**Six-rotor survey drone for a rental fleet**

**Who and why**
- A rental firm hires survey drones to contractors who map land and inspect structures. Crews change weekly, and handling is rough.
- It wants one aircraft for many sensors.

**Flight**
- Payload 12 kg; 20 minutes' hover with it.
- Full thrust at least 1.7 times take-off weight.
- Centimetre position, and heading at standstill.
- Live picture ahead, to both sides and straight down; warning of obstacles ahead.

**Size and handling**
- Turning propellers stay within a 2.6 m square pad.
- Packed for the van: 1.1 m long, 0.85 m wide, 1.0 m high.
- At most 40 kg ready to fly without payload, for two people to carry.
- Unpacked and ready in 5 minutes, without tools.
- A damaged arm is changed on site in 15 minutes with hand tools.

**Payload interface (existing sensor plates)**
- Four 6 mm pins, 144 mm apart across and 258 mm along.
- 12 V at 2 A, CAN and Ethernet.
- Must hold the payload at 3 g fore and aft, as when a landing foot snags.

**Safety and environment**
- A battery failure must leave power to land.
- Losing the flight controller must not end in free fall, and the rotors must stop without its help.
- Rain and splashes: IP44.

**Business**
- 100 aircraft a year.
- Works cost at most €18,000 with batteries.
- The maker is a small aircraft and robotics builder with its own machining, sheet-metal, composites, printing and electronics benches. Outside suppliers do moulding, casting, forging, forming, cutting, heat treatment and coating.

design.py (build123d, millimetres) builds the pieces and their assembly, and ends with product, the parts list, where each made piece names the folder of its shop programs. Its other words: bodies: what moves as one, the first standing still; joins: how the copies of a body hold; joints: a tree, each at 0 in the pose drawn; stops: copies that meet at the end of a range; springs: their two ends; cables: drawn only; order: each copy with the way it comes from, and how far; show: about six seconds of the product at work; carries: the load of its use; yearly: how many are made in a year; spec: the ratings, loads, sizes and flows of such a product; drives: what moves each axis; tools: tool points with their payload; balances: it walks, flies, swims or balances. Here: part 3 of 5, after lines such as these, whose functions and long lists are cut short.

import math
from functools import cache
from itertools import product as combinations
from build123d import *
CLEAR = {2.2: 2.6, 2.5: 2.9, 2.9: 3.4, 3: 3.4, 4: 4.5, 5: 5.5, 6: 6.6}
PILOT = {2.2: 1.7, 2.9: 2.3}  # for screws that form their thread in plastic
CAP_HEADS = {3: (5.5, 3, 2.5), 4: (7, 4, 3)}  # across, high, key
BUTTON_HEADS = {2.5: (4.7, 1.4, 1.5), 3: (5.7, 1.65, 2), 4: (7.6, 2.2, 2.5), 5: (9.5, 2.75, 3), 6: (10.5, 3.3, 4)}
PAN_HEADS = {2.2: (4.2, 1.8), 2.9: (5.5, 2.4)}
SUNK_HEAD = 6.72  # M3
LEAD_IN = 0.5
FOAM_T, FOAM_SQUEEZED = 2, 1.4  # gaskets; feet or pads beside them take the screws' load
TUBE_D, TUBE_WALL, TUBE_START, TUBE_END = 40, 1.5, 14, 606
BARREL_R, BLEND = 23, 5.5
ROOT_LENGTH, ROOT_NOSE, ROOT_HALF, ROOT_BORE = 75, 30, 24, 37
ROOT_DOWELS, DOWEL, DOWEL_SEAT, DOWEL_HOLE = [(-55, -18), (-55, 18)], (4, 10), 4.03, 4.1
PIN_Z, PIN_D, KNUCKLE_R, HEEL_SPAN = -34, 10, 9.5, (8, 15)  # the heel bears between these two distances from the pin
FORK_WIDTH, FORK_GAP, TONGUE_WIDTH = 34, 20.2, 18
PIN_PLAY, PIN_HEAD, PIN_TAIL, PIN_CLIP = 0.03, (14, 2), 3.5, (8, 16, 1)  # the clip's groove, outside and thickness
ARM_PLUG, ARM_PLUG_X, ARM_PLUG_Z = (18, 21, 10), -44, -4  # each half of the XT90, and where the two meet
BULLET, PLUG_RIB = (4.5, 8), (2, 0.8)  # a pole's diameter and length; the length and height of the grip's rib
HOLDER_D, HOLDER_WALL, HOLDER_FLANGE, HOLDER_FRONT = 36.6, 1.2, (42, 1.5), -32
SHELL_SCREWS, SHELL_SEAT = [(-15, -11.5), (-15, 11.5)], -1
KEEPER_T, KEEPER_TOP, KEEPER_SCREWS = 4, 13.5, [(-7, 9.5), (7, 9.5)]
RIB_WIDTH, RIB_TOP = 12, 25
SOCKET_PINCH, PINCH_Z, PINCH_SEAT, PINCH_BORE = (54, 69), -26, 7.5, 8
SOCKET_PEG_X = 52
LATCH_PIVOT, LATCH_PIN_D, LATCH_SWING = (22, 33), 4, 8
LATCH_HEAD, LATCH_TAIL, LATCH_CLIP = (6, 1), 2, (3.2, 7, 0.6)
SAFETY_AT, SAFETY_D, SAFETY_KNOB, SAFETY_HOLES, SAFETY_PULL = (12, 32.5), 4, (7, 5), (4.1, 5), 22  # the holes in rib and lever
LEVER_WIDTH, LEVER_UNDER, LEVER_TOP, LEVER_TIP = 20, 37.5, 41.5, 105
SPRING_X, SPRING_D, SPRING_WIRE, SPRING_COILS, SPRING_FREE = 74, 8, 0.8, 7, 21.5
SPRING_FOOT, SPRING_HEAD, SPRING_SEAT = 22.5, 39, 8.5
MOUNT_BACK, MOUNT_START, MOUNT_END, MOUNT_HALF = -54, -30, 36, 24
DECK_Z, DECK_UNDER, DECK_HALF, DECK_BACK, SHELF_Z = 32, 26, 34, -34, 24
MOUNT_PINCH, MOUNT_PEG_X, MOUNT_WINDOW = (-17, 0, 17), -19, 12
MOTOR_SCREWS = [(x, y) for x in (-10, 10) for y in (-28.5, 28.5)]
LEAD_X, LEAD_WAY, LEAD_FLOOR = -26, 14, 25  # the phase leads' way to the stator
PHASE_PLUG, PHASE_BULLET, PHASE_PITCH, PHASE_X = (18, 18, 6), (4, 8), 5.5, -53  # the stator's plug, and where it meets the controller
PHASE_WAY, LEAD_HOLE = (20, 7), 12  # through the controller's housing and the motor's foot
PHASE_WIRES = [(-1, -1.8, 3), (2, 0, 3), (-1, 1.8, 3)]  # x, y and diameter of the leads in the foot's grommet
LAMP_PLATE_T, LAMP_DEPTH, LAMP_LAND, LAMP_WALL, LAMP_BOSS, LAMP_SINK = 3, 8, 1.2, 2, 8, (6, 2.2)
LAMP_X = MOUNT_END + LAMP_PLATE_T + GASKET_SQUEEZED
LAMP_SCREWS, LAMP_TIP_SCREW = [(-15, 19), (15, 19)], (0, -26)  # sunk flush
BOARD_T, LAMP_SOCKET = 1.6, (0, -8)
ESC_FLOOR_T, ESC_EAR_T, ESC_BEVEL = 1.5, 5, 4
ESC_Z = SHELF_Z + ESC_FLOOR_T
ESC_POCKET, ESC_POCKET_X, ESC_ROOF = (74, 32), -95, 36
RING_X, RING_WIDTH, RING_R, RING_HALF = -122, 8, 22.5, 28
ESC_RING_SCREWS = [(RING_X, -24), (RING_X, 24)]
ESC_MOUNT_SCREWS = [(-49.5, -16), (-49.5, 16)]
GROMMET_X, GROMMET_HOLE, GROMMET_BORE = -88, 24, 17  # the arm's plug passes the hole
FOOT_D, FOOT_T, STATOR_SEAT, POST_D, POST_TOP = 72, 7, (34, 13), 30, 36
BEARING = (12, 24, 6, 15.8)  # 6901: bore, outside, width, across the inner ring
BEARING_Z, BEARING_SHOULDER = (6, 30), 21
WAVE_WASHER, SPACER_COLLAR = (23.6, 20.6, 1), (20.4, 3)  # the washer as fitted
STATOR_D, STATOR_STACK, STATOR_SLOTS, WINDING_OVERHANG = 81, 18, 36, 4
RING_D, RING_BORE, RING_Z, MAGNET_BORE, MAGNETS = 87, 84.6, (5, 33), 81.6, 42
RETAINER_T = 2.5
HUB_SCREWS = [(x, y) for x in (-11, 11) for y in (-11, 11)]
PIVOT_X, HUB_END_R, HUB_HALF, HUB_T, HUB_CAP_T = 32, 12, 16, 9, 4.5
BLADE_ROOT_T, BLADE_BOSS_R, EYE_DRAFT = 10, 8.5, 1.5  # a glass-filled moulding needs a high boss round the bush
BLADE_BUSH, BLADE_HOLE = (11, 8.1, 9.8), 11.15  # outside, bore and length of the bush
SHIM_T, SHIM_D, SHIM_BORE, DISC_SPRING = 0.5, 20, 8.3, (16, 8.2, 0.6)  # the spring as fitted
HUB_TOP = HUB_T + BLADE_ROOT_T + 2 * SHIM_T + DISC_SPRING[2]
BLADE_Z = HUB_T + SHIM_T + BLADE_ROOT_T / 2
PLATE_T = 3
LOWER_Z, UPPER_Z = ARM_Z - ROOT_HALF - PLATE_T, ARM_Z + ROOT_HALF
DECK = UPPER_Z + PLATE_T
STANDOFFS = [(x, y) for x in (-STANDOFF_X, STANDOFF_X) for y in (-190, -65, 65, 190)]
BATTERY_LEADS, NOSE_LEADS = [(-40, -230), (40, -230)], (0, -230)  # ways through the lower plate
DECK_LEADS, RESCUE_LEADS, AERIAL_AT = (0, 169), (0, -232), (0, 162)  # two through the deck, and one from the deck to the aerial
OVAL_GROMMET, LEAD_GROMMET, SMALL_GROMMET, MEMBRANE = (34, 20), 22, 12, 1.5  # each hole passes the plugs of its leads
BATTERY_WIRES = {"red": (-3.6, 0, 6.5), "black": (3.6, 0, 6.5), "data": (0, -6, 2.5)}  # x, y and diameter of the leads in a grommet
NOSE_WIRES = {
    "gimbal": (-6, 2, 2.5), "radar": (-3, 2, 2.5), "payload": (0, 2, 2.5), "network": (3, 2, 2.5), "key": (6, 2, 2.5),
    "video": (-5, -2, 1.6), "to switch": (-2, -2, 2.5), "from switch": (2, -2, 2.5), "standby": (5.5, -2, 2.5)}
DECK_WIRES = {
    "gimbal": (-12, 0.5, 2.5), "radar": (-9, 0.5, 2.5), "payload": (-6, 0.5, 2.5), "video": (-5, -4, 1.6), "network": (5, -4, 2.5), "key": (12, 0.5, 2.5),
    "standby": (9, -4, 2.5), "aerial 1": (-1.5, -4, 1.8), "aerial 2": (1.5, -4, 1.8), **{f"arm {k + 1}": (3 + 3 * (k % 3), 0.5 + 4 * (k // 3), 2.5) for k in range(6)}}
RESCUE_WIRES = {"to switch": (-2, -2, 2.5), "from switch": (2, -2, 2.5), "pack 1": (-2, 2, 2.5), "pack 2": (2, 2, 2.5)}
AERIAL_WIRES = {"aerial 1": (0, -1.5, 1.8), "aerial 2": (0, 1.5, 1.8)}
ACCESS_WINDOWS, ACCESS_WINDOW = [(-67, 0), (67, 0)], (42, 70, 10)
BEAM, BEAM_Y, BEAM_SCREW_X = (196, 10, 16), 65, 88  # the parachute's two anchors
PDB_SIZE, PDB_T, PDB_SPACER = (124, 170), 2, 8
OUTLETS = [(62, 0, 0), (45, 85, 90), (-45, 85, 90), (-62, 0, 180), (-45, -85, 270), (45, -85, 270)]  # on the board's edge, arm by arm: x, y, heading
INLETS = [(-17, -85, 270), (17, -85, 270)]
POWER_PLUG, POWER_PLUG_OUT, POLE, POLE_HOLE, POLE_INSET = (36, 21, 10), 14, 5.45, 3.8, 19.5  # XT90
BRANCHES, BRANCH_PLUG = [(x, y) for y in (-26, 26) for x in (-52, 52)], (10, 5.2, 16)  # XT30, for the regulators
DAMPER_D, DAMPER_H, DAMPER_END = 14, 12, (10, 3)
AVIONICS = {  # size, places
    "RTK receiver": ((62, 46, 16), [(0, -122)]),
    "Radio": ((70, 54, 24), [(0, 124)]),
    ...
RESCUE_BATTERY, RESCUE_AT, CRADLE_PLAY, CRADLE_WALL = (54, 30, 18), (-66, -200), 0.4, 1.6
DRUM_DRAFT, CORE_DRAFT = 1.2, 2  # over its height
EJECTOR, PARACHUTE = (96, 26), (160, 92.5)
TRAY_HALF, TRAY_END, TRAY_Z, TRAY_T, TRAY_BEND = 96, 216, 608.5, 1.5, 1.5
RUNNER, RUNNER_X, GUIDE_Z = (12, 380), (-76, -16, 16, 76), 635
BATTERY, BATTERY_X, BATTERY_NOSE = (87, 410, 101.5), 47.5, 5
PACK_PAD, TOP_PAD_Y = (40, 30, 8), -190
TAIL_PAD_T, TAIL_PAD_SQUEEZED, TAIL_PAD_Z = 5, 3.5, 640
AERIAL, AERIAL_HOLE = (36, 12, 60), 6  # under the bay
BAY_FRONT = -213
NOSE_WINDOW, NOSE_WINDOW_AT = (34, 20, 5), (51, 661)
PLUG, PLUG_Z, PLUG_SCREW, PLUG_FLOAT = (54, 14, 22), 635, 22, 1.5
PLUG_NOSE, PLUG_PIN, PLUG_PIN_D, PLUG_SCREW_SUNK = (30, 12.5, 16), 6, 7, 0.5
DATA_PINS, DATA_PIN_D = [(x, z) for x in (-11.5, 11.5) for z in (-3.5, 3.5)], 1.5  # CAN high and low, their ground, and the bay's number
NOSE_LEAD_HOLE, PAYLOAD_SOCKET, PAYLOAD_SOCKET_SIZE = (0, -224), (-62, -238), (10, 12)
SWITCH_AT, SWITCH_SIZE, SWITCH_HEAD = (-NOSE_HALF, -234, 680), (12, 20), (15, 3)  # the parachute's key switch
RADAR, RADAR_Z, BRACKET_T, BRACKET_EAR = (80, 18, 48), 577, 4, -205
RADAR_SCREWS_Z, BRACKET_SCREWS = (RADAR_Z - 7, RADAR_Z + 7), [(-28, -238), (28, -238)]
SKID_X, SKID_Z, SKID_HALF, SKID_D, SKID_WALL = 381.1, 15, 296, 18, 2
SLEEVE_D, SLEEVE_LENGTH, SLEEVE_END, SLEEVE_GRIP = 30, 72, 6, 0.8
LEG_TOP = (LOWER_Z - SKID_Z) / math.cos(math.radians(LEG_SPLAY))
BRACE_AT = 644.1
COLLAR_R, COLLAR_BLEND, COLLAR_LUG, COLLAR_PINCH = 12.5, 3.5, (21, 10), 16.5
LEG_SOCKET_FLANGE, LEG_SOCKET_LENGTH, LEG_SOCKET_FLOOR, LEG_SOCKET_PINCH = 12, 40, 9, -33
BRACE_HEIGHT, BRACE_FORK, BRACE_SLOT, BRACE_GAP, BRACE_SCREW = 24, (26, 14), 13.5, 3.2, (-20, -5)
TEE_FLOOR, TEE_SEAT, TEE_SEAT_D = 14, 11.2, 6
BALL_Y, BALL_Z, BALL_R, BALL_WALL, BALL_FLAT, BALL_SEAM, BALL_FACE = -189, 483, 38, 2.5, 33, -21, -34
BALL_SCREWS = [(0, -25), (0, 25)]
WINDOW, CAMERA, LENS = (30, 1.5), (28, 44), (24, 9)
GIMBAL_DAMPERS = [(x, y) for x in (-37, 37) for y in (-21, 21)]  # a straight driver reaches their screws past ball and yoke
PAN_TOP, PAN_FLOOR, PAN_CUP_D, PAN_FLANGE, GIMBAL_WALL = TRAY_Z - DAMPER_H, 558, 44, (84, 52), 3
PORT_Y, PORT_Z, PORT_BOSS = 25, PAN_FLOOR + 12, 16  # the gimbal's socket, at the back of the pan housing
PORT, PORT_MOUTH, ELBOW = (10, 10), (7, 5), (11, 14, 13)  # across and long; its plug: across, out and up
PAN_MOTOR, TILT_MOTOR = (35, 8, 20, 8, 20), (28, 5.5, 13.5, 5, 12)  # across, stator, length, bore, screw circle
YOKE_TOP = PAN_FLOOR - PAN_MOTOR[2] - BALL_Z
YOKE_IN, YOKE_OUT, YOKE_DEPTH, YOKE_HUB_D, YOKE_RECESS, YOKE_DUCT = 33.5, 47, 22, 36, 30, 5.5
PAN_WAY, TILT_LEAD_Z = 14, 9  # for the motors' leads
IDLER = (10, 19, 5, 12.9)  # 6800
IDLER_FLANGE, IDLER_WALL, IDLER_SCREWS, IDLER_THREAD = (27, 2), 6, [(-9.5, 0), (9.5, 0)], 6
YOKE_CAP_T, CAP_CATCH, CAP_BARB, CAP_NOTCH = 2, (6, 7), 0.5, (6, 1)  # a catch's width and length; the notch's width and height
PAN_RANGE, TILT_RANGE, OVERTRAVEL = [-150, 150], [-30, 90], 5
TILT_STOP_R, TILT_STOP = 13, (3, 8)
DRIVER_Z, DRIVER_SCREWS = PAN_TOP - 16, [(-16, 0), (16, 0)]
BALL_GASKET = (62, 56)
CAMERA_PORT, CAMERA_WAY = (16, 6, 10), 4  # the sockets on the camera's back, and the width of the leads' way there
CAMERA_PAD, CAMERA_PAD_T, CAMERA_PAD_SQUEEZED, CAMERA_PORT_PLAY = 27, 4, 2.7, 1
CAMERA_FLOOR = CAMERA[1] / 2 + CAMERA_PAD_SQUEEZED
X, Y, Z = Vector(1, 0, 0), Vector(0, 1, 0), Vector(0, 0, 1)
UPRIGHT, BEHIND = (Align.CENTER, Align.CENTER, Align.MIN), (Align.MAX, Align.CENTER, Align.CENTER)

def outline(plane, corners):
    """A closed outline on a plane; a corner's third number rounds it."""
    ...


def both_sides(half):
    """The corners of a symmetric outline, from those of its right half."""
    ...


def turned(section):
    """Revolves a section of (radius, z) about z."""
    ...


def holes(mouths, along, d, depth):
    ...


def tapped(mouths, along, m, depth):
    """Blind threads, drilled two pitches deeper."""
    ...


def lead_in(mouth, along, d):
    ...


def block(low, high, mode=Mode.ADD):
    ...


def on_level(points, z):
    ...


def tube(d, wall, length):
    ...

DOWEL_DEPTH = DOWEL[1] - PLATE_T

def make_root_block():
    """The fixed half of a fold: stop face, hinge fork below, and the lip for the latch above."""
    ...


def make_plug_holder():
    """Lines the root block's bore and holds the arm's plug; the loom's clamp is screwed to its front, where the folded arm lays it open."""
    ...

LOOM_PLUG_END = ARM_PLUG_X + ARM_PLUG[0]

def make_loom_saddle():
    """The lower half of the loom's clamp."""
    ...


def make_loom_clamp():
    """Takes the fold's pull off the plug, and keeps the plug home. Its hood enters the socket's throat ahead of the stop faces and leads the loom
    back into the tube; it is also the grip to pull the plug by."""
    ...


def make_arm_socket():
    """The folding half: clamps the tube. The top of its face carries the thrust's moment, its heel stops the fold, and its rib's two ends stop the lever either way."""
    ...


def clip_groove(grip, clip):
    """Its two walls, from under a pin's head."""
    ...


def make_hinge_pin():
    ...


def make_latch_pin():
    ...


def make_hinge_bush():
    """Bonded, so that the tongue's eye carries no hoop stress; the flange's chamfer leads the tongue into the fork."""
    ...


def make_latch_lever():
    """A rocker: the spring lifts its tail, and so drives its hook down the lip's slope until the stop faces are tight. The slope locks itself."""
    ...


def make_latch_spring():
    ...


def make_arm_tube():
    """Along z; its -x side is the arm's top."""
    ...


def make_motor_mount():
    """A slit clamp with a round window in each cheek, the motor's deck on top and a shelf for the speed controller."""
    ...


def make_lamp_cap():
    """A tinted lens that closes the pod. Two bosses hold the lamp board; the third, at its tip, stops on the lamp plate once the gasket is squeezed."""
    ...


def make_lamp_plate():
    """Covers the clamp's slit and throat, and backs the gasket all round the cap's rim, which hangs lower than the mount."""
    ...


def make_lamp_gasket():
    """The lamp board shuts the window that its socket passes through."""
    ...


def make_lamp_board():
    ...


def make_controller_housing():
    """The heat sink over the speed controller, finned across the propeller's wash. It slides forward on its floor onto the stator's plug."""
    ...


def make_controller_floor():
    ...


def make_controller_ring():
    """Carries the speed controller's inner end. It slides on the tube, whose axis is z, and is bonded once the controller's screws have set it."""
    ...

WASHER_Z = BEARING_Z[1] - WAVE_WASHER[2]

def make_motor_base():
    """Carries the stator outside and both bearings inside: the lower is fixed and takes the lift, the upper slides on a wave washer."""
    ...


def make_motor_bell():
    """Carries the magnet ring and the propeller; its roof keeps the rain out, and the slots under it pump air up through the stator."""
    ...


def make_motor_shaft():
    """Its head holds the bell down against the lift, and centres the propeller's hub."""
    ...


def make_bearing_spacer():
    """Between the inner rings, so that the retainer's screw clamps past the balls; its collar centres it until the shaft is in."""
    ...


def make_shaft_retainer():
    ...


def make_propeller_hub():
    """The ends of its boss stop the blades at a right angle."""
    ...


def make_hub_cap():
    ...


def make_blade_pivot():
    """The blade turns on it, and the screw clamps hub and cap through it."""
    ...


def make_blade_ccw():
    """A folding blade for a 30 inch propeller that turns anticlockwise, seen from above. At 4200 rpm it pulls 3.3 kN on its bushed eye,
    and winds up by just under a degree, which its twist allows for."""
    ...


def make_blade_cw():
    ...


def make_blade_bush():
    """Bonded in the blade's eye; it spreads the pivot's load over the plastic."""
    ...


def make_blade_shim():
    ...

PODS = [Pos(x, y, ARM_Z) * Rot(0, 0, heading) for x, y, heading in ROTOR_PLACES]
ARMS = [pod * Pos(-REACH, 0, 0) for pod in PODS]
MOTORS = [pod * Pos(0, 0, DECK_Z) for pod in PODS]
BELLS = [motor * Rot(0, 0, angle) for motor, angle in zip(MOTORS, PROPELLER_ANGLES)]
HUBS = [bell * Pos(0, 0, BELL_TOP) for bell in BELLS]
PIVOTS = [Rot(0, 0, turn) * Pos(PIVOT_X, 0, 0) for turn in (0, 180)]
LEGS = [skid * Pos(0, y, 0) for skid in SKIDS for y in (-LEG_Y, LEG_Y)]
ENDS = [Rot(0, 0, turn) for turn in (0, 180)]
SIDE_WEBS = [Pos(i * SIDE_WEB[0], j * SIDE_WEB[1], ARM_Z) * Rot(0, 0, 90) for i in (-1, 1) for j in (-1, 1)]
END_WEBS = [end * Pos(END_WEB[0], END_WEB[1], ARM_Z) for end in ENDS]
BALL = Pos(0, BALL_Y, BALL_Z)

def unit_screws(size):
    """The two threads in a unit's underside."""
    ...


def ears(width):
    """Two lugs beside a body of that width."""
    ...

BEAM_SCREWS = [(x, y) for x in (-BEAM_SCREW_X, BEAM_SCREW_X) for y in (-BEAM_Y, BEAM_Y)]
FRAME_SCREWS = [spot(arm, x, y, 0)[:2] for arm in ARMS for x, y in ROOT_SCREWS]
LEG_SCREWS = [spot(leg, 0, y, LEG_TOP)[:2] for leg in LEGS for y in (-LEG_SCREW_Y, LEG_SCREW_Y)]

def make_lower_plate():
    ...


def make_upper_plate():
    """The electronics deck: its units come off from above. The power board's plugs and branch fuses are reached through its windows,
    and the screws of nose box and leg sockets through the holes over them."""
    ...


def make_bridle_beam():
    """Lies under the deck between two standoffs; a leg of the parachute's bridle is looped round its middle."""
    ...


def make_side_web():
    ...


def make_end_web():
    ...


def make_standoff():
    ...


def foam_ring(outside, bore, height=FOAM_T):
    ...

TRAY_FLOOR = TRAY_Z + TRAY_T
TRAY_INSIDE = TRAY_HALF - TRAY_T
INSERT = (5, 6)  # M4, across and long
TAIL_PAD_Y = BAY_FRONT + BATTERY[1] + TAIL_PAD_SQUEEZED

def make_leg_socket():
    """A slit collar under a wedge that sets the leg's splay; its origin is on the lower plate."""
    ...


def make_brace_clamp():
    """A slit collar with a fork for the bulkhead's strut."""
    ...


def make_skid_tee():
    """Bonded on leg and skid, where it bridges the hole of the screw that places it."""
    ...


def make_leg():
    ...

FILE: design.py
def make_skid_sleeve():
    """From its open end; stretched over the skid."""
    bore, floor = (SKID_D - SLEEVE_GRIP) / 2, SLEEVE_LENGTH - SLEEVE_END
    with BuildPart() as part:
        turned([(bore + 1, 0), (SLEEVE_D / 2, 0), (SLEEVE_D / 2, SLEEVE_LENGTH, 3), (0, SLEEVE_LENGTH), (0, floor), (bore, floor), (bore, 2)])
    return part.part


# ================================================================ gimbal; yoke and ball have their origin at the ball's middle
def motor_screws(motor):
    return [(motor[4] / 2 * math.cos(a), motor[4] / 2 * math.sin(a)) for a in (math.radians(60 + 120 * k) for k in range(3))]


PAN_STOP_R = PAN_MOTOR[0] / 2 + 1


def make_pan_housing():
    """Hangs on four dampers; the gimbal's driver lies inside, the pan motor under its floor, and a finger behind the motor stops the yoke.
    All the gimbal's leads end at the socket in its back."""
    with BuildPart() as part:
        with BuildSketch(Plane.XY.offset(PAN_TOP - GIMBAL_WALL)):
            RectangleRounded(*PAN_FLANGE, 6)
        extrude(amount=GIMBAL_WALL)
        turned([(0, PAN_FLOOR), (PAN_CUP_D / 2, PAN_FLOOR, 3), (PAN_CUP_D / 2, PAN_TOP), (0, PAN_TOP)])
        block((-4, PAN_STOP_R, PAN_FLOOR - PAN_MOTOR[2] + 1), (4, PAN_CUP_D / 2 - 0.5, PAN_FLOOR + GIMBAL_WALL))
        with Locations(Plane((0, 0, PORT_Z), z_dir=Y)):
            Cylinder(PORT_BOSS / 2, PORT_Y, align=UPRIGHT)
        holes([(0, PORT_Y, PORT_Z)], -Y, PORT[0] + 0.3, PORT_Y)
        lead_in((0, PORT_Y, PORT_Z), -Y, PORT[0] + 0.3)
        holes([(0, 0, DRIVER_Z)], Z, PAN_CUP_D - 4, PAN_TOP - DRIVER_Z)
        holes([(0, 0, PAN_FLOOR + GIMBAL_WALL)], Z, PAN_CUP_D - 8, PAN_TOP - PAN_FLOOR)
        with BuildSketch(Plane.XY.offset(DRIVER_Z)), Locations(*DRIVER_SCREWS):
            RectangleRounded(6, 6, 1)
        extrude(amount=PAN_FLOOR + GIMBAL_WALL - DRIVER_Z)
        holes(on_level(DRIVER_SCREWS, DRIVER_Z), -Z, PILOT[2.2], 8)
        holes([(0, 0, PAN_FLOOR)], Z, PAN_WAY, GIMBAL_WALL)
        holes(on_level(motor_screws(PAN_MOTOR), PAN_FLOOR), Z, CLEAR[2.5], GIMBAL_WALL)
        holes(on_level(GIMBAL_DAMPERS, PAN_TOP), -Z, CLEAR[3], GIMBAL_WALL)
    return part.part


DUCT = [(0, YOKE_TOP + 1), (0, 45), (24, 45), (42, 27), (42, 8)]  # x, z of the cable's way through the yoke
CAP_RAMP = CAP_CATCH[1] - 2


def make_yoke():
    """The lug on its top meets the pan housing's finger just beyond the range; a groove in each hub holds a cap."""
    r = YOKE_RECESS / 2
    with BuildPart() as part:
        arch = both_sides([(YOKE_IN, 0), (YOKE_IN, 24, 10), (17, BALL_R + 2, 14)])
        back = both_sides([(YOKE_OUT - 1, 0), (YOKE_OUT - 1, 32, 16), (22, YOKE_TOP, 10)])
        extrude(outline(Plane.XZ, [*arch, *reversed(back)]), YOKE_DEPTH / 2, both=True)
        with Locations((0, 0, YOKE_TOP - 6)):
            Cylinder(PAN_MOTOR[0] / 2, 6, align=UPRIGHT)
        block((-3, -PAN_CUP_D / 2, YOKE_TOP - 6), (3, -PAN_MOTOR[0] / 2 + 1, YOKE_TOP))
        block((-3, -PAN_CUP_D / 2, YOKE_TOP), (3, -PAN_STOP_R, YOKE_TOP + 4))
        for side, wall in ((-1, IDLER_WALL), (1, GIMBAL_WALL)):
            with Locations(Plane((side * YOKE_IN, 0, 0), z_dir=X * side)):
                Cylinder(YOKE_HUB_D / 2, YOKE_OUT - YOKE_IN, align=UPRIGHT)
            holes([(side * (YOKE_IN + wall), 0, 0)], X * side, YOKE_RECESS, YOKE_OUT)
            groove = [(YOKE_OUT - CAP_RAMP + 0.1, r), (YOKE_OUT - CAP_RAMP - CAP_BARB - 0.2, r + CAP_BARB + 0.3), (YOKE_OUT - CAP_CATCH[1] - 0.3, r + CAP_BARB + 0.3), (YOKE_OUT - CAP_CATCH[1] - 0.3, r)]
            revolve(outline(Plane.XY, [(side * x, y) for x, y in groove]), Axis.X, mode=Mode.SUBTRACT)
        holes([(YOKE_IN, 0, 0)], X, TILT_MOTOR[3] + 1, GIMBAL_WALL)
        holes([(YOKE_IN, 0, TILT_LEAD_Z)], X, 4, GIMBAL_WALL)
        holes([(YOKE_IN, y, z) for y, z in motor_screws(TILT_MOTOR)], X, CLEAR[2.5], GIMBAL_WALL)
        holes([(-YOKE_IN, 0, 0)], -X, IDLER[0] + 0.3, IDLER_WALL)
        holes([(-YOKE_IN, y, z) for y, z in IDLER_SCREWS], -X, PILOT[2.2], IDLER_WALL)
        holes([(-YOKE_IN, 0, TILT_STOP_R)], -X, TILT_STOP[0] + 0.3, IDLER_WALL)
        holes(on_level(motor_screws(PAN_MOTOR), YOKE_TOP), -Z, CLEAR[2.5], GIMBAL_WALL)
        holes(on_level(motor_screws(PAN_MOTOR), YOKE_TOP - GIMBAL_WALL), -Z, 5.4, 20)
        with BuildLine(Plane.XZ) as duct:
            FilletPolyline(*DUCT, radius=8)
        with BuildSketch(Plane.XY.offset(DUCT[0][1])):
            Circle(YOKE_DUCT / 2)
        sweep(path=duct.line, mode=Mode.SUBTRACT)
    return part.part


def make_yoke_cap():
    """Snaps into the yoke by two catches, and is prised off at its notch to reach the screws."""
    r, (wide, long) = YOKE_RECESS / 2 - 0.15, CAP_CATCH
    barb = YOKE_RECESS / 2 + CAP_BARB
    with BuildPart() as part:
        turned([(r - 1, -long), (r - 0.1, -long), (barb, -CAP_RAMP - barb + r - 0.2), (barb, -CAP_RAMP - barb + r), (r, -CAP_RAMP), (r, 0),
                (YOKE_HUB_D / 2, 0), (YOKE_HUB_D / 2 - 1.5, YOKE_CAP_T), (0, YOKE_CAP_T), (0, 0), (r - 1, 0)])
        for end in ENDS:
            with Locations(end):
                block((-barb, wide / 2, -long), (barb, barb + 1, -2), Mode.SUBTRACT)
                block((-barb, wide / 2, -long), (barb, wide / 2 + 1, 0), Mode.SUBTRACT)
        block((-CAP_NOTCH[0] / 2, -YOKE_HUB_D / 2, 0), (CAP_NOTCH[0] / 2, -barb, CAP_NOTCH[1]), Mode.SUBTRACT)
    return part.part


IDLER_LENGTH, IDLER_D, IDLER_SEAT = YOKE_IN + IDLER_WALL - BALL_FLAT + IDLER[2], IDLER[0] - 0.02, IDLER[1] + 0.05


def make_idler_pin():
    """Slides into its bearing, and is drawn by a screw in its thread; its flange also keeps the tilt stop's pin in the yoke."""
    r = IDLER_D / 2
    with BuildPart() as part:
        turned([(0, -IDLER_FLANGE[1]), (IDLER_FLANGE[0] / 2, -IDLER_FLANGE[1]), (IDLER_FLANGE[0] / 2, 0), (r, 0), (r, IDLER_LENGTH - LEAD_IN), (r - LEAD_IN, IDLER_LENGTH), (0, IDLER_LENGTH)])
        holes(on_level(IDLER_SCREWS, 0), -Z, CLEAR[2.2], IDLER_FLANGE[1])
        tapped([(0, 0, -IDLER_FLANGE[1])], Z, 3, IDLER_THREAD)
    return part.part


TILT_SEAT = YOKE_IN - TILT_MOTOR[2]

def ball_skin():
    with BuildPart() as skin:
        Sphere(BALL_R, rotation=(90, 0, 0))
        block((-BALL_FLAT, BALL_FACE, -BALL_R), (BALL_FLAT, BALL_R, BALL_R), Mode.INTERSECT)
    return skin.part


def make_ball_shell():
    """Holds the tilt motor on one side, the idler bearing and the stop pin's groove on the other, and the camera's back on its pad, which the leads reach by a notch."""
    half, port = CAMERA[0] / 2 + 0.2, CAMERA_PORT[2] / 2 + CAMERA_PORT_PLAY
    with BuildPart() as part:
        Sphere(BALL_R + 1, rotation=(90, 0, 0))
        Sphere(BALL_R - BALL_WALL, rotation=(90, 0, 0), mode=Mode.SUBTRACT)
        with Locations(Plane((TILT_SEAT - BALL_WALL, 0, 0), z_dir=X)):
            Cylinder(TILT_MOTOR[0] / 2 + 2.5, BALL_R, align=UPRIGHT)
        with Locations(Plane((IDLER[2] + 2 - BALL_FLAT, 0, 0), z_dir=-X)):
            Cylinder(BALL_R / 2, BALL_R, align=UPRIGHT)
        block((-half - 1.5, 10, -half - 1.5), (half + 1.5, BALL_R, half + 1.5))
        block((-half, 10, -half), (half, CAMERA_FLOOR, half), Mode.SUBTRACT)
        block((3 - half, 10, -port), (half - 3, BALL_R - 7, port), Mode.SUBTRACT)
        with Locations(*[(x, BALL_SEAM + 5, z * 1.2) for x, z in BALL_SCREWS]):
            Box(6, 10, 16)
        add(ball_skin(), mode=Mode.INTERSECT)
        split(bisect_by=Plane.XZ.offset(-BALL_SEAM), keep=Keep.BOTTOM)
        holes([(TILT_SEAT, 0, 0)], X, TILT_MOTOR[0] + 1, BALL_R)
        holes([(TILT_SEAT, 0, 0)], -X, TILT_MOTOR[3] + 1, BALL_WALL)
        holes([(TILT_SEAT, y, z) for y, z in motor_screws(TILT_MOTOR)], -X, CLEAR[2.5], BALL_WALL)
        block((half, 0, -CAMERA_WAY / 2), (TILT_SEAT, 2 * CAMERA_WAY, CAMERA_WAY / 2), Mode.SUBTRACT)
        block((0, 0, -CAMERA_WAY / 2), (TILT_SEAT - BALL_WALL, CAMERA[1] / 2 + CAMERA_PORT[1], CAMERA_WAY / 2), Mode.SUBTRACT)
        holes([(-BALL_FLAT, 0, 0)], X, IDLER_SEAT, IDLER[2])
        with BuildSketch(Plane.YZ.offset(-BALL_FLAT)):
            SlotArc(Edge.make_circle(TILT_STOP_R, start_angle=90 - TILT_RANGE[1] - OVERTRAVEL, end_angle=90 - TILT_RANGE[0] + OVERTRAVEL), TILT_STOP[0] + 0.8)
        extrude(amount=2, mode=Mode.SUBTRACT)
        holes([(-BALL_FLAT, 0, 0)], X, IDLER[1] - 2, IDLER[2] + 2)
        holes([(x, BALL_SEAM, z) for x, z in BALL_SCREWS], Y, PILOT[2.2], 10)
    return part.part


def make_ball_face():
    """The ball's front, with the window; its collar centres the lens and holds the camera back."""
    with BuildPart() as part:
        add(ball_skin())
        split(bisect_by=Plane.XZ.offset(-BALL_SEAM), keep=Keep.TOP)
        with BuildSketch(Plane.XZ.offset(-BALL_SEAM)):
            Circle(26.5)
            Circle(LENS[0] / 2 + 2, mode=Mode.SUBTRACT)
            Rectangle(9, 2 * BALL_R, mode=Mode.SUBTRACT)
        extrude(amount=3.5, mode=Mode.SUBTRACT)
        with BuildSketch(Plane.XZ.offset(-BALL_SEAM)):
            Circle(BALL_R)
            Circle(BALL_GASKET[1] / 2 - 0.2, mode=Mode.SUBTRACT)
        extrude(amount=FOAM_SQUEEZED, mode=Mode.SUBTRACT)
        block((-CAMERA[0] / 2 - 0.3, -CAMERA[1] / 2, -CAMERA[0] / 2 - 0.3), (CAMERA[0] / 2 + 0.3, 0, CAMERA[0] / 2 + 0.3), Mode.SUBTRACT)
        holes([(0, BALL_FACE, 0)], Y, LENS[0] + 0.4, BALL_R)
        holes([(0, BALL_FACE, 0)], Y, WINDOW[0] + 0.6, WINDOW[1])
        holes([(x, BALL_SEAM, z) for x, z in BALL_SCREWS], -Y, CLEAR[2.2], 3)
        holes([(x, BALL_SEAM - 3, z) for x, z in BALL_SCREWS], -Y, 4.8, 15)
    return part.part


def make_ball_gasket():
    return foam_ring(*BALL_GASKET)


def make_camera_pad():
    """Self-adhesive; presses the camera on the ball face's collar. Its slot passes the camera's sockets and their leads."""
    half, port = CAMERA_PAD / 2, CAMERA_PORT[2] / 2 + CAMERA_PORT_PLAY
    with BuildPart() as part:
        arm = [(-CAMERA_PORT[0] / 2 - CAMERA_PORT_PLAY, port, 1), (half, port, 1), (half, half, 1), (-half, half, 1)]
        extrude(outline(Plane.XY, [*arm, *[(x, -y, r) for x, y, r in reversed(arm)]]), CAMERA_PAD_T)
    return part.part


# ================================================================ bought parts
def key_socket(top, key, depth):
    with BuildSketch(Plane.XY.offset(top)) as socket:
        RegularPolygon(key / 2, 6, major_radius=False)
    extrude(socket.sketch, -depth, mode=Mode.SUBTRACT)


def shank(m, length):
    return [(0, -length), (0.39 * m, -length), (m / 2, 0.12 * m - length), (m / 2, 0)]


@cache
def cap_screw(m, length):
    across, high, key = CAP_HEADS[m]
    with BuildPart() as part:
        turned([*shank(m, length), (across / 2, 0), (across / 2, 0.9 * high), (across / 2 - 0.1 * high, high), (0, high)])
        key_socket(high, key, 0.55 * high)
    return part.part


@cache
def button_screw(m, length):
    across, high, key = BUTTON_HEADS[m]
    with BuildPart() as part:
        turned([*shank(m, length), (across / 2, 0), (across / 2, 0.15 * high), (0.41 * across, 0.55 * high), (0.22 * across, high), (0, high)])
        key_socket(high, key, 0.6 * high)
    return part.part


@cache
def tapping_screw(d, length):
    across, high = PAN_HEADS[d]
    with BuildPart() as part:
        turned([(0, -length), (0.1 * d, -length), (d / 2, 0.8 * d - length), (d / 2, 0), (across / 2, 0), (across / 2, 0.58 * high), (0.33 * across, high), (0, high)])
        with Locations((0, 0, high)), PolarLocations(0, 2, angular_range=180):
            Box(0.5 * across, 0.12 * across, high, mode=Mode.SUBTRACT)
    return part.part


def sunk_screw():
    with BuildPart() as part:
        turned([*shank(3, 8)[:3], (1.5, 1.5 - SUNK_HEAD / 2), (SUNK_HEAD / 2, 0), (0, 0)])
        key_socket(0, 2, 1.2)
    return part.part


def make_thumb_screw():
    with BuildPart() as part:
        turned([*shank(4, 8), (4, 0), (4, 6), (8, 6), (8, 9.5, 0.5), (0, 9.5)])
    return part.part


def ring(outside, bore, height):
    with BuildPart() as part:
        tube(outside, (outside - bore) / 2, height)
    return part.part


def make_tail_insert():
    with BuildPart() as part:
        turned([(2, -INSERT[1]), (INSERT[0] / 2, -INSERT[1]), (INSERT[0] / 2, 0), (2, 0)])
    return part.part


def dowel(d, length):
    with BuildPart() as part:
        Cylinder(d / 2, length, align=UPRIGHT)
        chamfer(part.edges().filter_by(GeomType.CIRCLE), d / 10)
    return part.part


def e_clip(groove, outside, t):
    with BuildPart() as part:
        tube(outside, (outside - groove) / 2, t)
        jaw = [(0, 0.43 * groove), (groove / 3, 0.43 * groove), (0.6 * outside, outside / 3)]
        extrude(outline(Plane.XY, [*jaw, *[(x, -y) for x, y in reversed(jaw)]]), t, mode=Mode.SUBTRACT)
    return part.part


def make_safety_pin():
    """Locks the lever to the rib; its sprung ball, which catches behind the rib, is left out"""
    r, (knob, high) = SAFETY_D / 2, SAFETY_KNOB
    with BuildPart() as part:
        turned([(0, -high), (knob / 2, -high, 0.5), (knob / 2, 1.5 - high), (r, 2.5 - high), (r, -1), (knob / 2, -1), (knob / 2, 0), (r, 0),
                (r, LEVER_WIDTH - LEAD_IN), (r - LEAD_IN, LEVER_WIDTH), (0, LEVER_WIDTH)])
    return part.part


def inner_ring(bearing):
    return ring(bearing[3], bearing[0], bearing[2])


def outer_ring(bearing):
    return ring(bearing[1], bearing[3] + 0.1, bearing[2])


def make_grommet():
    """Leads the wires from the tube up into the speed controller."""
    with BuildPart() as part:
        r, low = GROMMET_HOLE / 2, TUBE_D / 2 - 7
        turned([(GROMMET_BORE / 2, low), (r, low), (r, TUBE_D / 2), (r + 2, TUBE_D / 2), (r + 2, SHELF_Z), (r, SHELF_Z), (r, ESC_Z), (GROMMET_BORE / 2, ESC_Z)])
    return part.part


def grommet(hole, wall, leads):
    """Pushed from above into a hole in a wall that stands on z = 0; its membrane is pierced for each lead, and closes round it."""
    r = hole / 2
    with BuildPart() as part:
        turned([(r - 1.5, -1), (r, -1), (r + 0.6, 0), (r, 0), (r, wall), (r + 1.5, wall), (r + 1.5, wall + MEMBRANE), (0, wall + MEMBRANE), (0, wall), (r - 1.5, wall)])
        for x, y, d in leads:
            holes([(x, y, wall)], Z, d, MEMBRANE)
    return part.part


def oval_grommet(leads):
    """Slit, so that it closes round leads whose plugs have passed the hole."""
    long, wide = OVAL_GROMMET
    with BuildPart() as part:
        for z, high, out, mode in ((-1, 1, 0.6, Mode.ADD), (0, PLATE_T, 0, Mode.ADD), (PLATE_T, MEMBRANE, 1.5, Mode.ADD), (-1, PLATE_T + 1, -1.5, Mode.SUBTRACT)):
            with BuildSketch(Plane.XY.offset(z)):
                SlotOverall(long + 2 * out, wide + 2 * out)
            extrude(amount=high, mode=mode)
        for x, y, d in leads:
            holes([(x, y, PLATE_T)], Z, d, MEMBRANE)
    return part.part


def make_pan_cap():
    """Shuts the pan housing's cup over the gimbal's driver."""
    r = (PAN_CUP_D - 4) / 2
    with BuildPart() as part:
        turned([(r - 1.5, -4), (r - 0.3, -4), (r + 0.3, -3), (r + 0.3, 0), (r + 1.5, 0), (r + 1.5, MEMBRANE), (0, MEMBRANE), (0, 0), (r - 1.5, 0)])
    return part.part


def make_edge_trim():
    """Lines a window of the deck where leads pass."""
    wide, long, corner = ACCESS_WINDOW
    with BuildPart() as part:
        for z, high, out, mode in ((-1, 1, 0.6, Mode.ADD), (0, PLATE_T, 0, Mode.ADD), (PLATE_T, 1, 1.5, Mode.ADD), (-1, PLATE_T + 2, -1.5, Mode.SUBTRACT)):
            with BuildSketch(Plane.XY.offset(z)):
                RectangleRounded(wide + 2 * out, long + 2 * out, corner + out)
            extrude(amount=high, mode=mode)
    return part.part


ESC_BOARD_Z, PHASE_Z = ESC_Z + 2, ESC_Z + PHASE_PLUG[2] / 2
PHASE_POLES = [(PHASE_X, k * PHASE_PITCH, PHASE_Z) for k in (-1, 0, 1)]


def make_controller_board():
    with BuildPart() as part:
        with BuildSketch(Plane.XY.offset(ESC_BOARD_Z)), Locations((ESC_POCKET_X, 0)):
            RectangleRounded(ESC_POCKET[0] - 2, ESC_POCKET[1] - 2, BLEND)
        extrude(amount=ESC_ROOF - ESC_BOARD_Z)
        with Locations((PHASE_X, 0, PHASE_Z)):
            Box(PHASE_BULLET[1] + 2, *PHASE_PLUG[1:], align=BEHIND)
        holes(PHASE_POLES, -X, *PHASE_BULLET)
    return part.part


def make_phase_plug():
    """Clipped over the stator's bullets once they have passed the motor's foot.
    Half of it stands out of the controller's housing, and the step of the motor's deck keeps it from backing out."""
    with BuildPart() as part:
        with Locations((PHASE_X + PHASE_PLUG[0], 0, PHASE_Z)):
            Box(*PHASE_PLUG, align=BEHIND)
        chamfer(part.edges().filter_by(Axis.X).group_by(Axis.Z)[-1], 1)
        with Locations(*at(PHASE_POLES, -X)):
            Cylinder(PHASE_BULLET[0] / 2, PHASE_BULLET[1], align=UPRIGHT)
    return part.part


def make_stator():
    """The laminated core, with its coils standing out at both ends."""
    low, r = STATOR_SEAT[1], STATOR_D / 2
    with BuildPart() as part:
        with BuildSketch(Plane.XY.offset(low)):
            Circle(r)
            Circle(POST_D / 2, mode=Mode.SUBTRACT)
            with PolarLocations(r, STATOR_SLOTS, start_angle=180 / STATOR_SLOTS):
                Rectangle(5, 1.6, mode=Mode.SUBTRACT)
        extrude(amount=STATOR_STACK)
        with Locations((0, 0, low + STATOR_STACK / 2)), PolarLocations(r - 9.5, STATOR_SLOTS):
            Box(13, 3.8, STATOR_STACK + 2 * WINDING_OVERHANG)
    return part.part


def make_magnet_ring():
    with BuildPart() as part:
        with BuildSketch(Plane.XY.offset(RING_Z[0])):
            Circle(RING_D / 2)
            Circle(RING_BORE / 2, mode=Mode.SUBTRACT)
        extrude(amount=RING_Z[1] - RING_Z[0])
        with Locations((0, 0, STATOR_SEAT[1] + STATOR_STACK / 2)), PolarLocations(MAGNET_BORE / 2 + 0.9, MAGNETS):
            Box(1.8, 5, STATOR_STACK)
    return part.part


def unit(size, lugs=True):
    """A box of the avionics, with a row of sockets at each end: held by two lugs, or by two M3 threads below."""
    with BuildPart() as part:
        with BuildSketch():
            RectangleRounded(size[0], size[1] - 4, 4)
        extrude(amount=size[2])
        chamfer(part.edges().group_by(Axis.Z)[-1], 1.5)
        block((4 - size[0] / 2, -size[1] / 2, 3), (size[0] / 2 - 4, size[1] / 2, size[2] - 3))
        if lugs:
            ears(size[0])
        else:
            holes(on_level(unit_screws(size), 0), Z, 3, 7)
    return part.part


def round_unit(d, height, lugs=True):
    with BuildPart() as part:
        turned([(0, 0), (d / 2, 0), (d / 2, height, 6), (0, height)])
        if lugs:
            ears(d)
        else:
            holes(on_level(unit_screws((d, d)), 0), Z, 3, 7)
    return part.part


def make_rescue_battery():
    with BuildPart() as part:
        Box(*RESCUE_BATTERY, align=UPRIGHT)
        fillet(part.edges().filter_by(Axis.X), 2)
    return part.part


def make_parachute():
    with BuildPart() as part:
        turned([(0, 0), (PARACHUTE[0] / 2 - 0.1, 0, 8), (PARACHUTE[0] / 2 + 0.7 * CORE_DRAFT, PARACHUTE[1], 8), (0, PARACHUTE[1])])
    return part.part


def make_damper():
    """A hollow silicone ball with an M3 nut moulded into each end."""
    r, end, t = DAMPER_D / 2, DAMPER_END[0] / 2, DAMPER_END[1]
    with BuildPart() as part:
        turned([(1.5, 0), (end, 0), (end, 1), (r + 0.4, DAMPER_H / 2, 4), (end, DAMPER_H - 1), (end, DAMPER_H), (1.5, DAMPER_H), (1.5, DAMPER_H - t),
                (end - 0.4, DAMPER_H - t), (r - 1, DAMPER_H / 2, 2), (end - 0.4, t), (1.5, t)])
    return part.part


def make_link_aerial():
    """A blade on two lugs; it hangs with z down."""
    long, wide, high = AERIAL
    with BuildPart() as part:
        with BuildSketch():
            SlotOverall(long, wide - 1)
        with BuildSketch(Plane.XY.offset(high)):
            SlotOverall(0.7 * long, 0.6 * wide)
        loft()
        ears(long)
    return part.part


def make_board_spacer():
    with BuildPart() as part:
        with BuildSketch():
            RegularPolygon(2.75, 6, major_radius=False)
            Circle(1.5, mode=Mode.SUBTRACT)
        extrude(amount=PDB_SPACER)
    return part.part


def make_battery():
    """From the middle of its front face's lower edge; its pins lie sunk in its tapered nose, the four for data shortest, and a grip recess is cut in its back."""
    height, deep = PLUG_Z - TRAY_FLOOR - PLATE_T, PLUG_NOSE[1] + 0.5 - TRAY_END - BAY_FRONT
    with BuildPart() as part:
        block((-BATTERY[0] / 2, 0, 0), (BATTERY[0] / 2, BATTERY[1], BATTERY[2]))
        chamfer(part.edges().filter_by(Axis.Y), 9)
        chamfer(part.faces().sort_by(Axis.Y)[0].edges(), BATTERY_NOSE)
        with Locations((0, 0, height)):
            Box(PLUG_NOSE[0] + 0.6, 2 * deep, PLUG_NOSE[2] + 0.6, mode=Mode.SUBTRACT)
        with Locations(*at([(side * PLUG_PIN, deep, height) for side in (-1, 1)], -Y)):
            Cylinder(PLUG_PIN_D / 2, deep - 2.5, align=UPRIGHT)
        with Locations(*at([(x, deep, height + z) for x, z in DATA_PINS], -Y)):
            Cylinder(DATA_PIN_D / 2, deep - 5, align=UPRIGHT)
        with Locations((0, BATTERY[1], 0.7 * BATTERY[2])):
            Box(64, 30, 22, mode=Mode.SUBTRACT)
    return part.part


def make_battery_socket():
    """Its nose floats in its frame, finds the pack's recess by its chamfer before the poles meet, and shrouds all contacts."""
    with BuildPart() as part:
        block((-PLUG[0] / 2, -PLUG[1], -PLUG[2] / 2), (PLUG[0] / 2, 0, PLUG[2] / 2))
        Box(*PLUG_NOSE, align=(Align.CENTER, Align.MIN, Align.CENTER))
        chamfer(part.faces().sort_by(Axis.Y)[-1].edges(), 2)
        holes([(side * PLUG_PIN, PLUG_NOSE[1], 0) for side in (-1, 1)], -Y, PLUG_PIN_D, 9)
        holes([(x, PLUG_NOSE[1], z) for x, z in DATA_PINS], -Y, DATA_PIN_D, 6)
        holes([(side * PLUG_SCREW, 0, 0) for side in (-1, 1)], -Y, 3, 8)
    return part.part


def keyed_section(x, wide, high, low=0):
    """The bevelled side, toward +y, is the minus pole's."""
    top = low + high
    return outline(Plane.YZ.offset(x), [(-wide / 2, low), (wide / 2 - 3, low), (wide / 2, low + 3), (wide / 2, top - 3), (wide / 2 - 3, top), (-wide / 2, top)])


def board_plug(length, wide, high):
    """A mated, keyed pair at the board's edge; the wires leave along x."""
    with BuildPart() as part:
        extrude(keyed_section(POWER_PLUG_OUT - length, wide, high), length)
    return part.part


ARM_POLES = [(ARM_PLUG_X, side * POLE, ARM_PLUG_Z) for side in (-1, 1)]


def make_arm_plug():
    """The live half, with sockets. Shroud and signal poles are left out"""
    length, wide, high = ARM_PLUG
    with BuildPart() as part:
        extrude(keyed_section(ARM_PLUG_X - length, wide, high, ARM_PLUG_Z - high / 2), length)
        holes(ARM_POLES, -X, *BULLET)
    return part.part


def make_loom_plug():
    length, wide, high = ARM_PLUG
    with BuildPart() as part:
        extrude(keyed_section(ARM_PLUG_X, wide, high, ARM_PLUG_Z - high / 2), length)
        with Locations((LOOM_PLUG_END, 0, ARM_PLUG_Z)):
            Box(PLUG_RIB[0], wide - 6, high + 2 * PLUG_RIB[1], align=BEHIND)
        with Locations(*at(ARM_POLES, -X)):
            Cylinder(BULLET[0] / 2, BULLET[1], align=UPRIGHT)
    return part.part


def make_branch_plug():
    """The bevelled side, toward +x, is the minus pole's."""
    with BuildPart() as part:
        Box(*BRANCH_PLUG, align=UPRIGHT)
        chamfer(part.edges().filter_by(Axis.Z).group_by(Axis.X)[-1], 1.5)
    return part.part


def make_payload_socket():
    d, length = PAYLOAD_SOCKET_SIZE
    with BuildPart() as part:
        turned([(0, 5), (3.5, 5), (3.5, -1.2), (7, -1.2), (7, 0), (d / 2, 0), (d / 2, length), (0, length)])
    return part.part


PORT_FLANGE = 1.2


def make_gimbal_socket():
    """From the face of its boss; z points out."""
    (d, length), (mouth, deep) = PORT, PORT_MOUTH
    with BuildPart() as part:
        turned([(0, -length), (d / 2, -length), (d / 2, 0), (d / 2 + 2, 0), (d / 2 + 2, PORT_FLANGE), (mouth / 2, PORT_FLANGE), (mouth / 2, -deep), (0, -deep)])
    return part.part


def make_gimbal_plug():
    """An elbow, placed like its socket; the leads leave along y. The latch is left out"""
    (d, out, up), (mouth, deep) = ELBOW, PORT_MOUTH
    with BuildPart() as part:
        turned([(0, -deep), (mouth / 2, -deep), (mouth / 2, PORT_FLANGE), (d / 2, PORT_FLANGE), (d / 2, out + d / 2, 1), (0, out + d / 2)])
        with Locations(Plane((0, 0, out), z_dir=Y)):
            Cylinder(d / 2 - 1.5, up, align=UPRIGHT)
    return part.part


def thin_nut(d, across, high):
    with BuildPart() as part:
        with BuildSketch():
            RegularPolygon(across / 2, 6, major_radius=False)
            Circle(d / 2, mode=Mode.SUBTRACT)
        extrude(amount=high)
    return part.part


def make_rescue_switch():
    (d, length), (head, high) = SWITCH_SIZE, SWITCH_HEAD
    with BuildPart() as part:
        turned([(0, -high), (head / 2 - 1, -high), (head / 2, 1 - high), (head / 2, 0), (d / 2, 0), (d / 2, length), (0, length)])
        block((-3, -0.75, -high), (3, 0.75, 0), Mode.SUBTRACT)
    return part.part


def make_gimbal_driver():
    with BuildPart() as part:
        tube(PAN_CUP_D - 5, (PAN_CUP_D - 5 - PAN_MOTOR[3]) / 2, BOARD_T)
        tube(26, 13 - PAN_MOTOR[3] / 2, 6)
        holes(on_level(DRIVER_SCREWS, 0), Z, CLEAR[2.2], BOARD_T)
    return part.part


def make_arming_key():
    with BuildPart() as part:
        with BuildSketch():
            RectangleRounded(NOSE_WINDOW[0] - 4, NOSE_WINDOW[1] - 4, 2)
        extrude(amount=1)
    return part.part


def make_radar():
    with BuildPart() as part:
        Box(*RADAR)
        chamfer(part.edges().filter_by(Axis.Y), 3)
        for side in (-1, 1):
            holes([(side * RADAR[0] / 2, 0, z - RADAR_Z) for z in RADAR_SCREWS_Z], X * -side, 3, 7)
    return part.part


def gimbal_stator(motor):
    """From its mounting face at z = 0; its hollow post carries the rotor."""
    across, stator, length, bore, _ = motor
    with BuildPart() as part:
        turned([(bore / 2, 0), (across / 2, 0), (across / 2, stator), (bore / 2 + 1, stator), (bore / 2 + 1, length - 1), (bore / 2, length - 1)])
        holes(on_level(motor_screws(motor), 0), Z, 2.5, 4.5)
    return part.part


def gimbal_rotor(motor):
    across, stator, length, bore, _ = motor
    with BuildPart() as part:
        turned([(bore / 2 + 1.05, stator + 0.1), (across / 2, stator + 0.1), (across / 2, length), (bore / 2 + 1.05, length)])
        holes(on_level(motor_screws(motor), length), -Z, 2.5, 4.5)
    return part.part


def make_camera():
    with BuildPart() as part:
        Box(CAMERA[0], CAMERA[1], CAMERA[0])
        with Locations(Plane.XZ.offset(CAMERA[1] / 2)):
            Cylinder(LENS[0] / 2, LENS[1], align=UPRIGHT)
        with Locations((0, (CAMERA[1] + CAMERA_PORT[1]) / 2, 0)):
            Box(*CAMERA_PORT)
    return part.part


def make_window():
    with BuildPart() as part:
        Cylinder(WINDOW[0] / 2, WINDOW[1], align=UPRIGHT)
    return part.part


# ================================================================ assembly
def at(points, toward=Z):
    """Places at points, with z (a screw's head) toward a direction."""
    return [Plane(p, z_dir=toward).location for p in points]


def copies(piece, *levels):
    """A copy for each choice of one place from every level; each level lies in the one before it."""
    return [math.prod(places[1:], start=places[0]) * piece for places in combinations(*levels)]


ALONG_TUBE = Rot(0, 90, 0)
FACING_OUT = Plane.YZ.location
UPRIGHT_PLATE = Rot(90, 0, 0) * Pos(0, 0, -PLATE_T / 2)
PAN = BALL * Plane((0, 0, PAN_FLOOR - BALL_Z), x_dir=X, z_dir=-Z).location
TILT = BALL * Plane((YOKE_IN, 0, 0), x_dir=Y, z_dir=-X).location
GIMBAL = Pos(0, BALL_Y, 0)
GIMBAL_PORT = GIMBAL * Plane((0, PORT_Y, PORT_Z), x_dir=-X, z_dir=Y).location
PDB_Z = LOWER_Z + PLATE_T + PDB_SPACER
PLUGS = [Pos(x, y, PDB_Z + PDB_T) * Rot(0, 0, heading) for x, y, heading in OUTLETS + INLETS]
PILOT_Z = DECK + DAMPER_H
BATTERY_Z = TRAY_FLOOR + PLATE_T
RUNNERS = [Pos(x, 0, z) * Rot(0, 0, 90) for z in (TRAY_FLOOR, LOWER_Z - PLATE_T) for x in RUNNER_X] + [end * Pos(-TRAY_INSIDE, 0, GUIDE_Z) * FACING_OUT for end in ENDS]
PACK_PADS, TAIL_PADS = [
    [Plane((side * BATTERY_X, y, z), x_dir=X, z_dir=toward).location for side in (-1, 1)] for y, z, toward in ((TOP_PAD_Y, LOWER_Z, -Z), (TAIL_PAD_Y, TAIL_PAD_Z, -Y))]
IDLER_HUB = BALL * Pos(-YOKE_IN - IDLER_WALL, 0, 0) * FACING_OUT


def on_deck(name):
    return at(on_level(AVIONICS[name][1], DECK))


if __name__ == "__main__":
    assembly = Compound(children=[
        Pos(0, 0, LOWER_Z) * make_lower_plate(),  # Lower plate-1
        Pos(0, 0, UPPER_Z) * make_upper_plate(),  # Upper plate-1
        *copies(oval_grommet(BATTERY_WIRES.values()), at(on_level(BATTERY_LEADS, LOWER_Z))),  # Battery grommet
        Pos(*NOSE_LEADS, LOWER_Z) * grommet(LEAD_GROMMET, PLATE_T, NOSE_WIRES.values()),  # Loom grommet-1
        Pos(*AERIAL_AT, LOWER_Z) * grommet(SMALL_GROMMET, PLATE_T, AERIAL_WIRES.values()),  # Aerial grommet-1
        Pos(*DECK_LEADS, UPPER_Z) * oval_grommet(DECK_WIRES.values()),  # Deck grommet-1
        Pos(*RESCUE_LEADS, UPPER_Z) * grommet(SMALL_GROMMET, PLATE_T, RESCUE_WIRES.values()),  # Rescue grommet-1
        *copies(make_edge_trim(), at(on_level(ACCESS_WINDOWS, UPPER_Z))),  # Edge trim
        *copies(make_bridle_beam(), at([(0, side * BEAM_Y, UPPER_Z - BEAM[2] / 2) for side in (-1, 1)])),  # Bridle beam
        *copies(button_screw(4, 10), at(on_level(BEAM_SCREWS, DECK))),  # Beam screw
        *copies(make_side_web(), SIDE_WEBS, [UPRIGHT_PLATE]),  # Side web
        *copies(make_end_web(), END_WEBS, [UPRIGHT_PLATE]),  # End web
        *copies(make_standoff(), at(on_level(STANDOFFS, LOWER_Z + PLATE_T))),  # Standoff
        *copies(button_screw(4, 12), at(on_level(STANDOFFS, LOWER_Z - TRAY_T), -Z)),  # Tray screw
        *copies(button_screw(4, 10), at(on_level(FRAME_SCREWS, LOWER_Z), -Z)),  # Lower plate screw
        *copies(button_screw(4, 10), at(on_level(FRAME_SCREWS + STANDOFFS, DECK))),  # Upper plate screw
        *copies(make_root_block(), ARMS),  # Root block
        *copies(dowel(*DOWEL), ARMS, at(on_level(ROOT_DOWELS, -ROOT_HALF - PLATE_T) + on_level(ROOT_DOWELS, ROOT_HALF - DOWEL_DEPTH))),  # Root dowel
        *copies(make_plug_holder(), ARMS),  # Plug holder
        *copies(make_arm_plug(), ARMS),  # Arm plug
        *copies(make_loom_plug(), ARMS),  # Loom plug
        *copies(make_loom_saddle(), ARMS),  # Loom saddle
        *copies(make_loom_clamp(), ARMS),  # Loom clamp
        *copies(tapping_screw(2.9, 9.5), ARMS, at(on_level(SHELL_SCREWS, SHELL_SEAT))),  # Loom screw
        *copies(tapping_screw(2.9, 13), ARMS, at([(HOLDER_FRONT + KEEPER_T, y, z) for y, z in KEEPER_SCREWS], X)),  # Keeper screw
        *copies(make_hinge_pin(), ARMS, at([(0, -FORK_WIDTH / 2, PIN_Z)], Y)),  # Hinge pin
        *copies(e_clip(*PIN_CLIP), ARMS, [Plane((0, clip_groove(FORK_WIDTH / 2, PIN_CLIP)[0] + 0.05, PIN_Z), x_dir=Z, z_dir=Y).location]),  # Pin clip
        *copies(make_arm_socket(), ARMS),  # Arm socket
        *copies(make_hinge_bush(), ARMS, at([(0, -TONGUE_WIDTH / 2, PIN_Z)], Y) + at([(0, TONGUE_WIDTH / 2, PIN_Z)], -Y)),  # Hinge bush
        *copies(cap_screw(4, 16), ARMS, at([(x, -PINCH_SEAT, PINCH_Z) for x in SOCKET_PINCH], -Y)),  # Socket screw
        *copies(button_screw(4, 8), ARMS, at([(SOCKET_PEG_X, 0, RIB_TOP)])),  # Socket peg
        *copies(make_latch_lever(), ARMS),  # Latch lever
        *copies(make_latch_pin(), ARMS, at([(LATCH_PIVOT[0], -LEVER_WIDTH / 2, LATCH_PIVOT[1])], Y)),  # Latch pin
        *copies(e_clip(*LATCH_CLIP), ARMS, [Plane((LATCH_PIVOT[0], clip_groove(LEVER_WIDTH / 2, LATCH_CLIP)[0] + 0.05, LATCH_PIVOT[1]), x_dir=-Z, z_dir=Y).location]),  # Latch clip
        *copies(make_safety_pin(), ARMS, at([(SAFETY_AT[0], -LEVER_WIDTH / 2, SAFETY_AT[1])], Y)),  # Safety pin
        *copies(make_latch_spring(), ARMS, at([(SPRING_X, 0, SPRING_FOOT)])),  # Latch spring
        *copies(make_arm_tube(), ARMS, [Pos(TUBE_START, 0, 0) * ALONG_TUBE]),  # Arm tube
        *copies(make_grommet(), PODS, at([(GROMMET_X, 0, 0)])),  # Grommet
        *copies(make_controller_ring(), PODS, [Pos(RING_X - RING_WIDTH / 2, 0, 0) * FACING_OUT]),  # Controller ring
        *copies(make_controller_floor(), PODS, at([(0, 0, SHELF_Z)])),  # Controller floor
        *copies(make_controller_housing(), PODS),  # Controller housing
        *copies(make_controller_board(), PODS),  # Speed controller
        *copies(make_phase_plug(), PODS),  # Phase plug

        *copies(cap_screw(3, 12), PODS, at(on_level(ESC_RING_SCREWS + ESC_MOUNT_SCREWS, ESC_Z + ESC_EAR_T))),  # Controller screw
        *copies(make_motor_mount(), PODS),  # Motor mount
        *copies(cap_screw(4, 16), PODS, at([(x, -PINCH_SEAT, PINCH_Z) for x in MOUNT_PINCH], -Y)),  # Mount screw
        *copies(button_screw(4, 8), PODS, at([(MOUNT_PEG_X, -MOUNT_HALF, 0)], -Y) + at([(MOUNT_PEG_X, MOUNT_HALF, 0)], Y)),  # Mount peg
        *copies(make_lamp_plate(), PODS, [Pos(MOUNT_END, 0, 0) * FACING_OUT]),  # Lamp plate
        *copies(make_lamp_gasket(), PODS, [Pos(MOUNT_END + LAMP_PLATE_T, 0, 0) * FACING_OUT]),  # Lamp gasket
        *copies(make_lamp_board(), PODS, [Pos(LAMP_X, 0, 0) * FACING_OUT]),  # Lamp board
        *copies(make_lamp_cap(), PODS, [Pos(LAMP_X, 0, 0) * FACING_OUT]),  # Lamp cap
        *copies(button_screw(3, 12), PODS, at([(LAMP_X + LAMP_DEPTH - LAMP_SINK[1], y, z) for y, z in LAMP_SCREWS], X)),  # Lamp screw
        *copies(button_screw(3, 10), PODS, at([(LAMP_X + LAMP_DEPTH - LAMP_SINK[1], *LAMP_TIP_SCREW)], X)),  # Lamp tip screw
        *copies(make_motor_base(), MOTORS),  # Motor base
        *copies(cap_screw(4, 12), PODS, at(on_level(MOTOR_SCREWS, DECK_UNDER), -Z)),  # Motor screw
        *copies(grommet(LEAD_HOLE, FOOT_T, PHASE_WIRES), MOTORS, at([(LEAD_X, 0, 0)])),  # Phase grommet
        *copies(make_stator(), MOTORS),  # Stator
        *copies(outer_ring(BEARING), MOTORS, at([(0, 0, z) for z in BEARING_Z])),  # Motor bearing outer ring
        *copies(inner_ring(BEARING), MOTORS, at([(0, 0, z) for z in BEARING_Z])),  # Motor bearing inner ring
        *copies(make_bearing_spacer(), MOTORS, at([(0, 0, BEARING_Z[0] + BEARING[2])])),  # Bearing spacer
        *copies(ring(*WAVE_WASHER), MOTORS, at([(0, 0, WASHER_Z)])),  # Wave washer
        *copies(make_motor_shaft(), MOTORS),  # Motor shaft
        *copies(make_motor_bell(), BELLS),  # Motor bell
        *copies(make_magnet_ring(), MOTORS),  # Magnet ring
        *copies(make_shaft_retainer(), MOTORS, at([(0, 0, BEARING_Z[0] - RETAINER_T)])),  # Shaft retainer
        *copies(button_screw(5, 10), MOTORS, at([(0, 0, BEARING_Z[0] - RETAINER_T)], -Z)),  # Retainer screw
        *copies(make_propeller_hub(), HUBS),  # Propeller hub
        *copies(make_hub_cap(), HUBS, at([(0, 0, HUB_TOP)])),  # Hub cap
        *copies(button_screw(4, 30), HUBS, at(on_level(HUB_SCREWS, HUB_TOP + HUB_CAP_T))),  # Hub screw
        *copies(make_blade_pivot(), HUBS, PIVOTS, at([(0, 0, HUB_T)])),  # Blade pivot
        *copies(make_blade_shim(), HUBS, PIVOTS, at([(0, 0, HUB_T), (0, 0, BLADE_Z + BLADE_ROOT_T / 2)])),  # Blade shim
        *copies(ring(*DISC_SPRING), HUBS, PIVOTS, at([(0, 0, HUB_TOP - DISC_SPRING[2])])),  # Disc spring
        *copies(button_screw(6, 25), HUBS, PIVOTS, at([(0, 0, HUB_TOP + HUB_CAP_T)])),  # Blade screw
        *copies(make_blade_ccw(), HUBS[0::2], PIVOTS, at([(0, 0, BLADE_Z)])),  # Blade CCW
        *copies(make_blade_cw(), HUBS[1::2], PIVOTS, at([(0, 0, BLADE_Z)])),  # Blade CW
        *copies(make_blade_bush(), HUBS, PIVOTS, at([(0, 0, BLADE_Z - BLADE_BUSH[2] / 2)])),  # Blade bush
        *copies(make_leg_socket(), LEGS, at([(0, 0, LEG_TOP)])),  # Leg socket
        *copies(button_screw(4, 12), at(on_level(LEG_SCREWS, LOWER_Z + PLATE_T))),  # Leg socket screw
        *copies(make_leg(), LEGS, at([(0, 0, TEE_FLOOR)])),  # Leg
        *copies(make_brace_clamp(), LEGS, at([(0, 0, BRACE_AT)])),  # Brace clamp
        *copies(cap_screw(3, 10), LEGS, at([(COLLAR_PINCH, -COLLAR_LUG[1] / 2, z) for z in (BRACE_AT, LEG_TOP + LEG_SOCKET_PINCH)], -Y)),  # Collar screw
        *copies(cap_screw(4, 14), LEGS, at([(BRACE_SCREW[0], -BRACE_FORK[1] / 2, BRACE_AT + BRACE_SCREW[1])], -Y)),  # Strut screw
        *copies(make_skid_tee(), LEGS),  # Skid tee
        *copies(button_screw(3, 25), LEGS, at([(0, 0, -TEE_SEAT)], -Z)),  # Tee screw
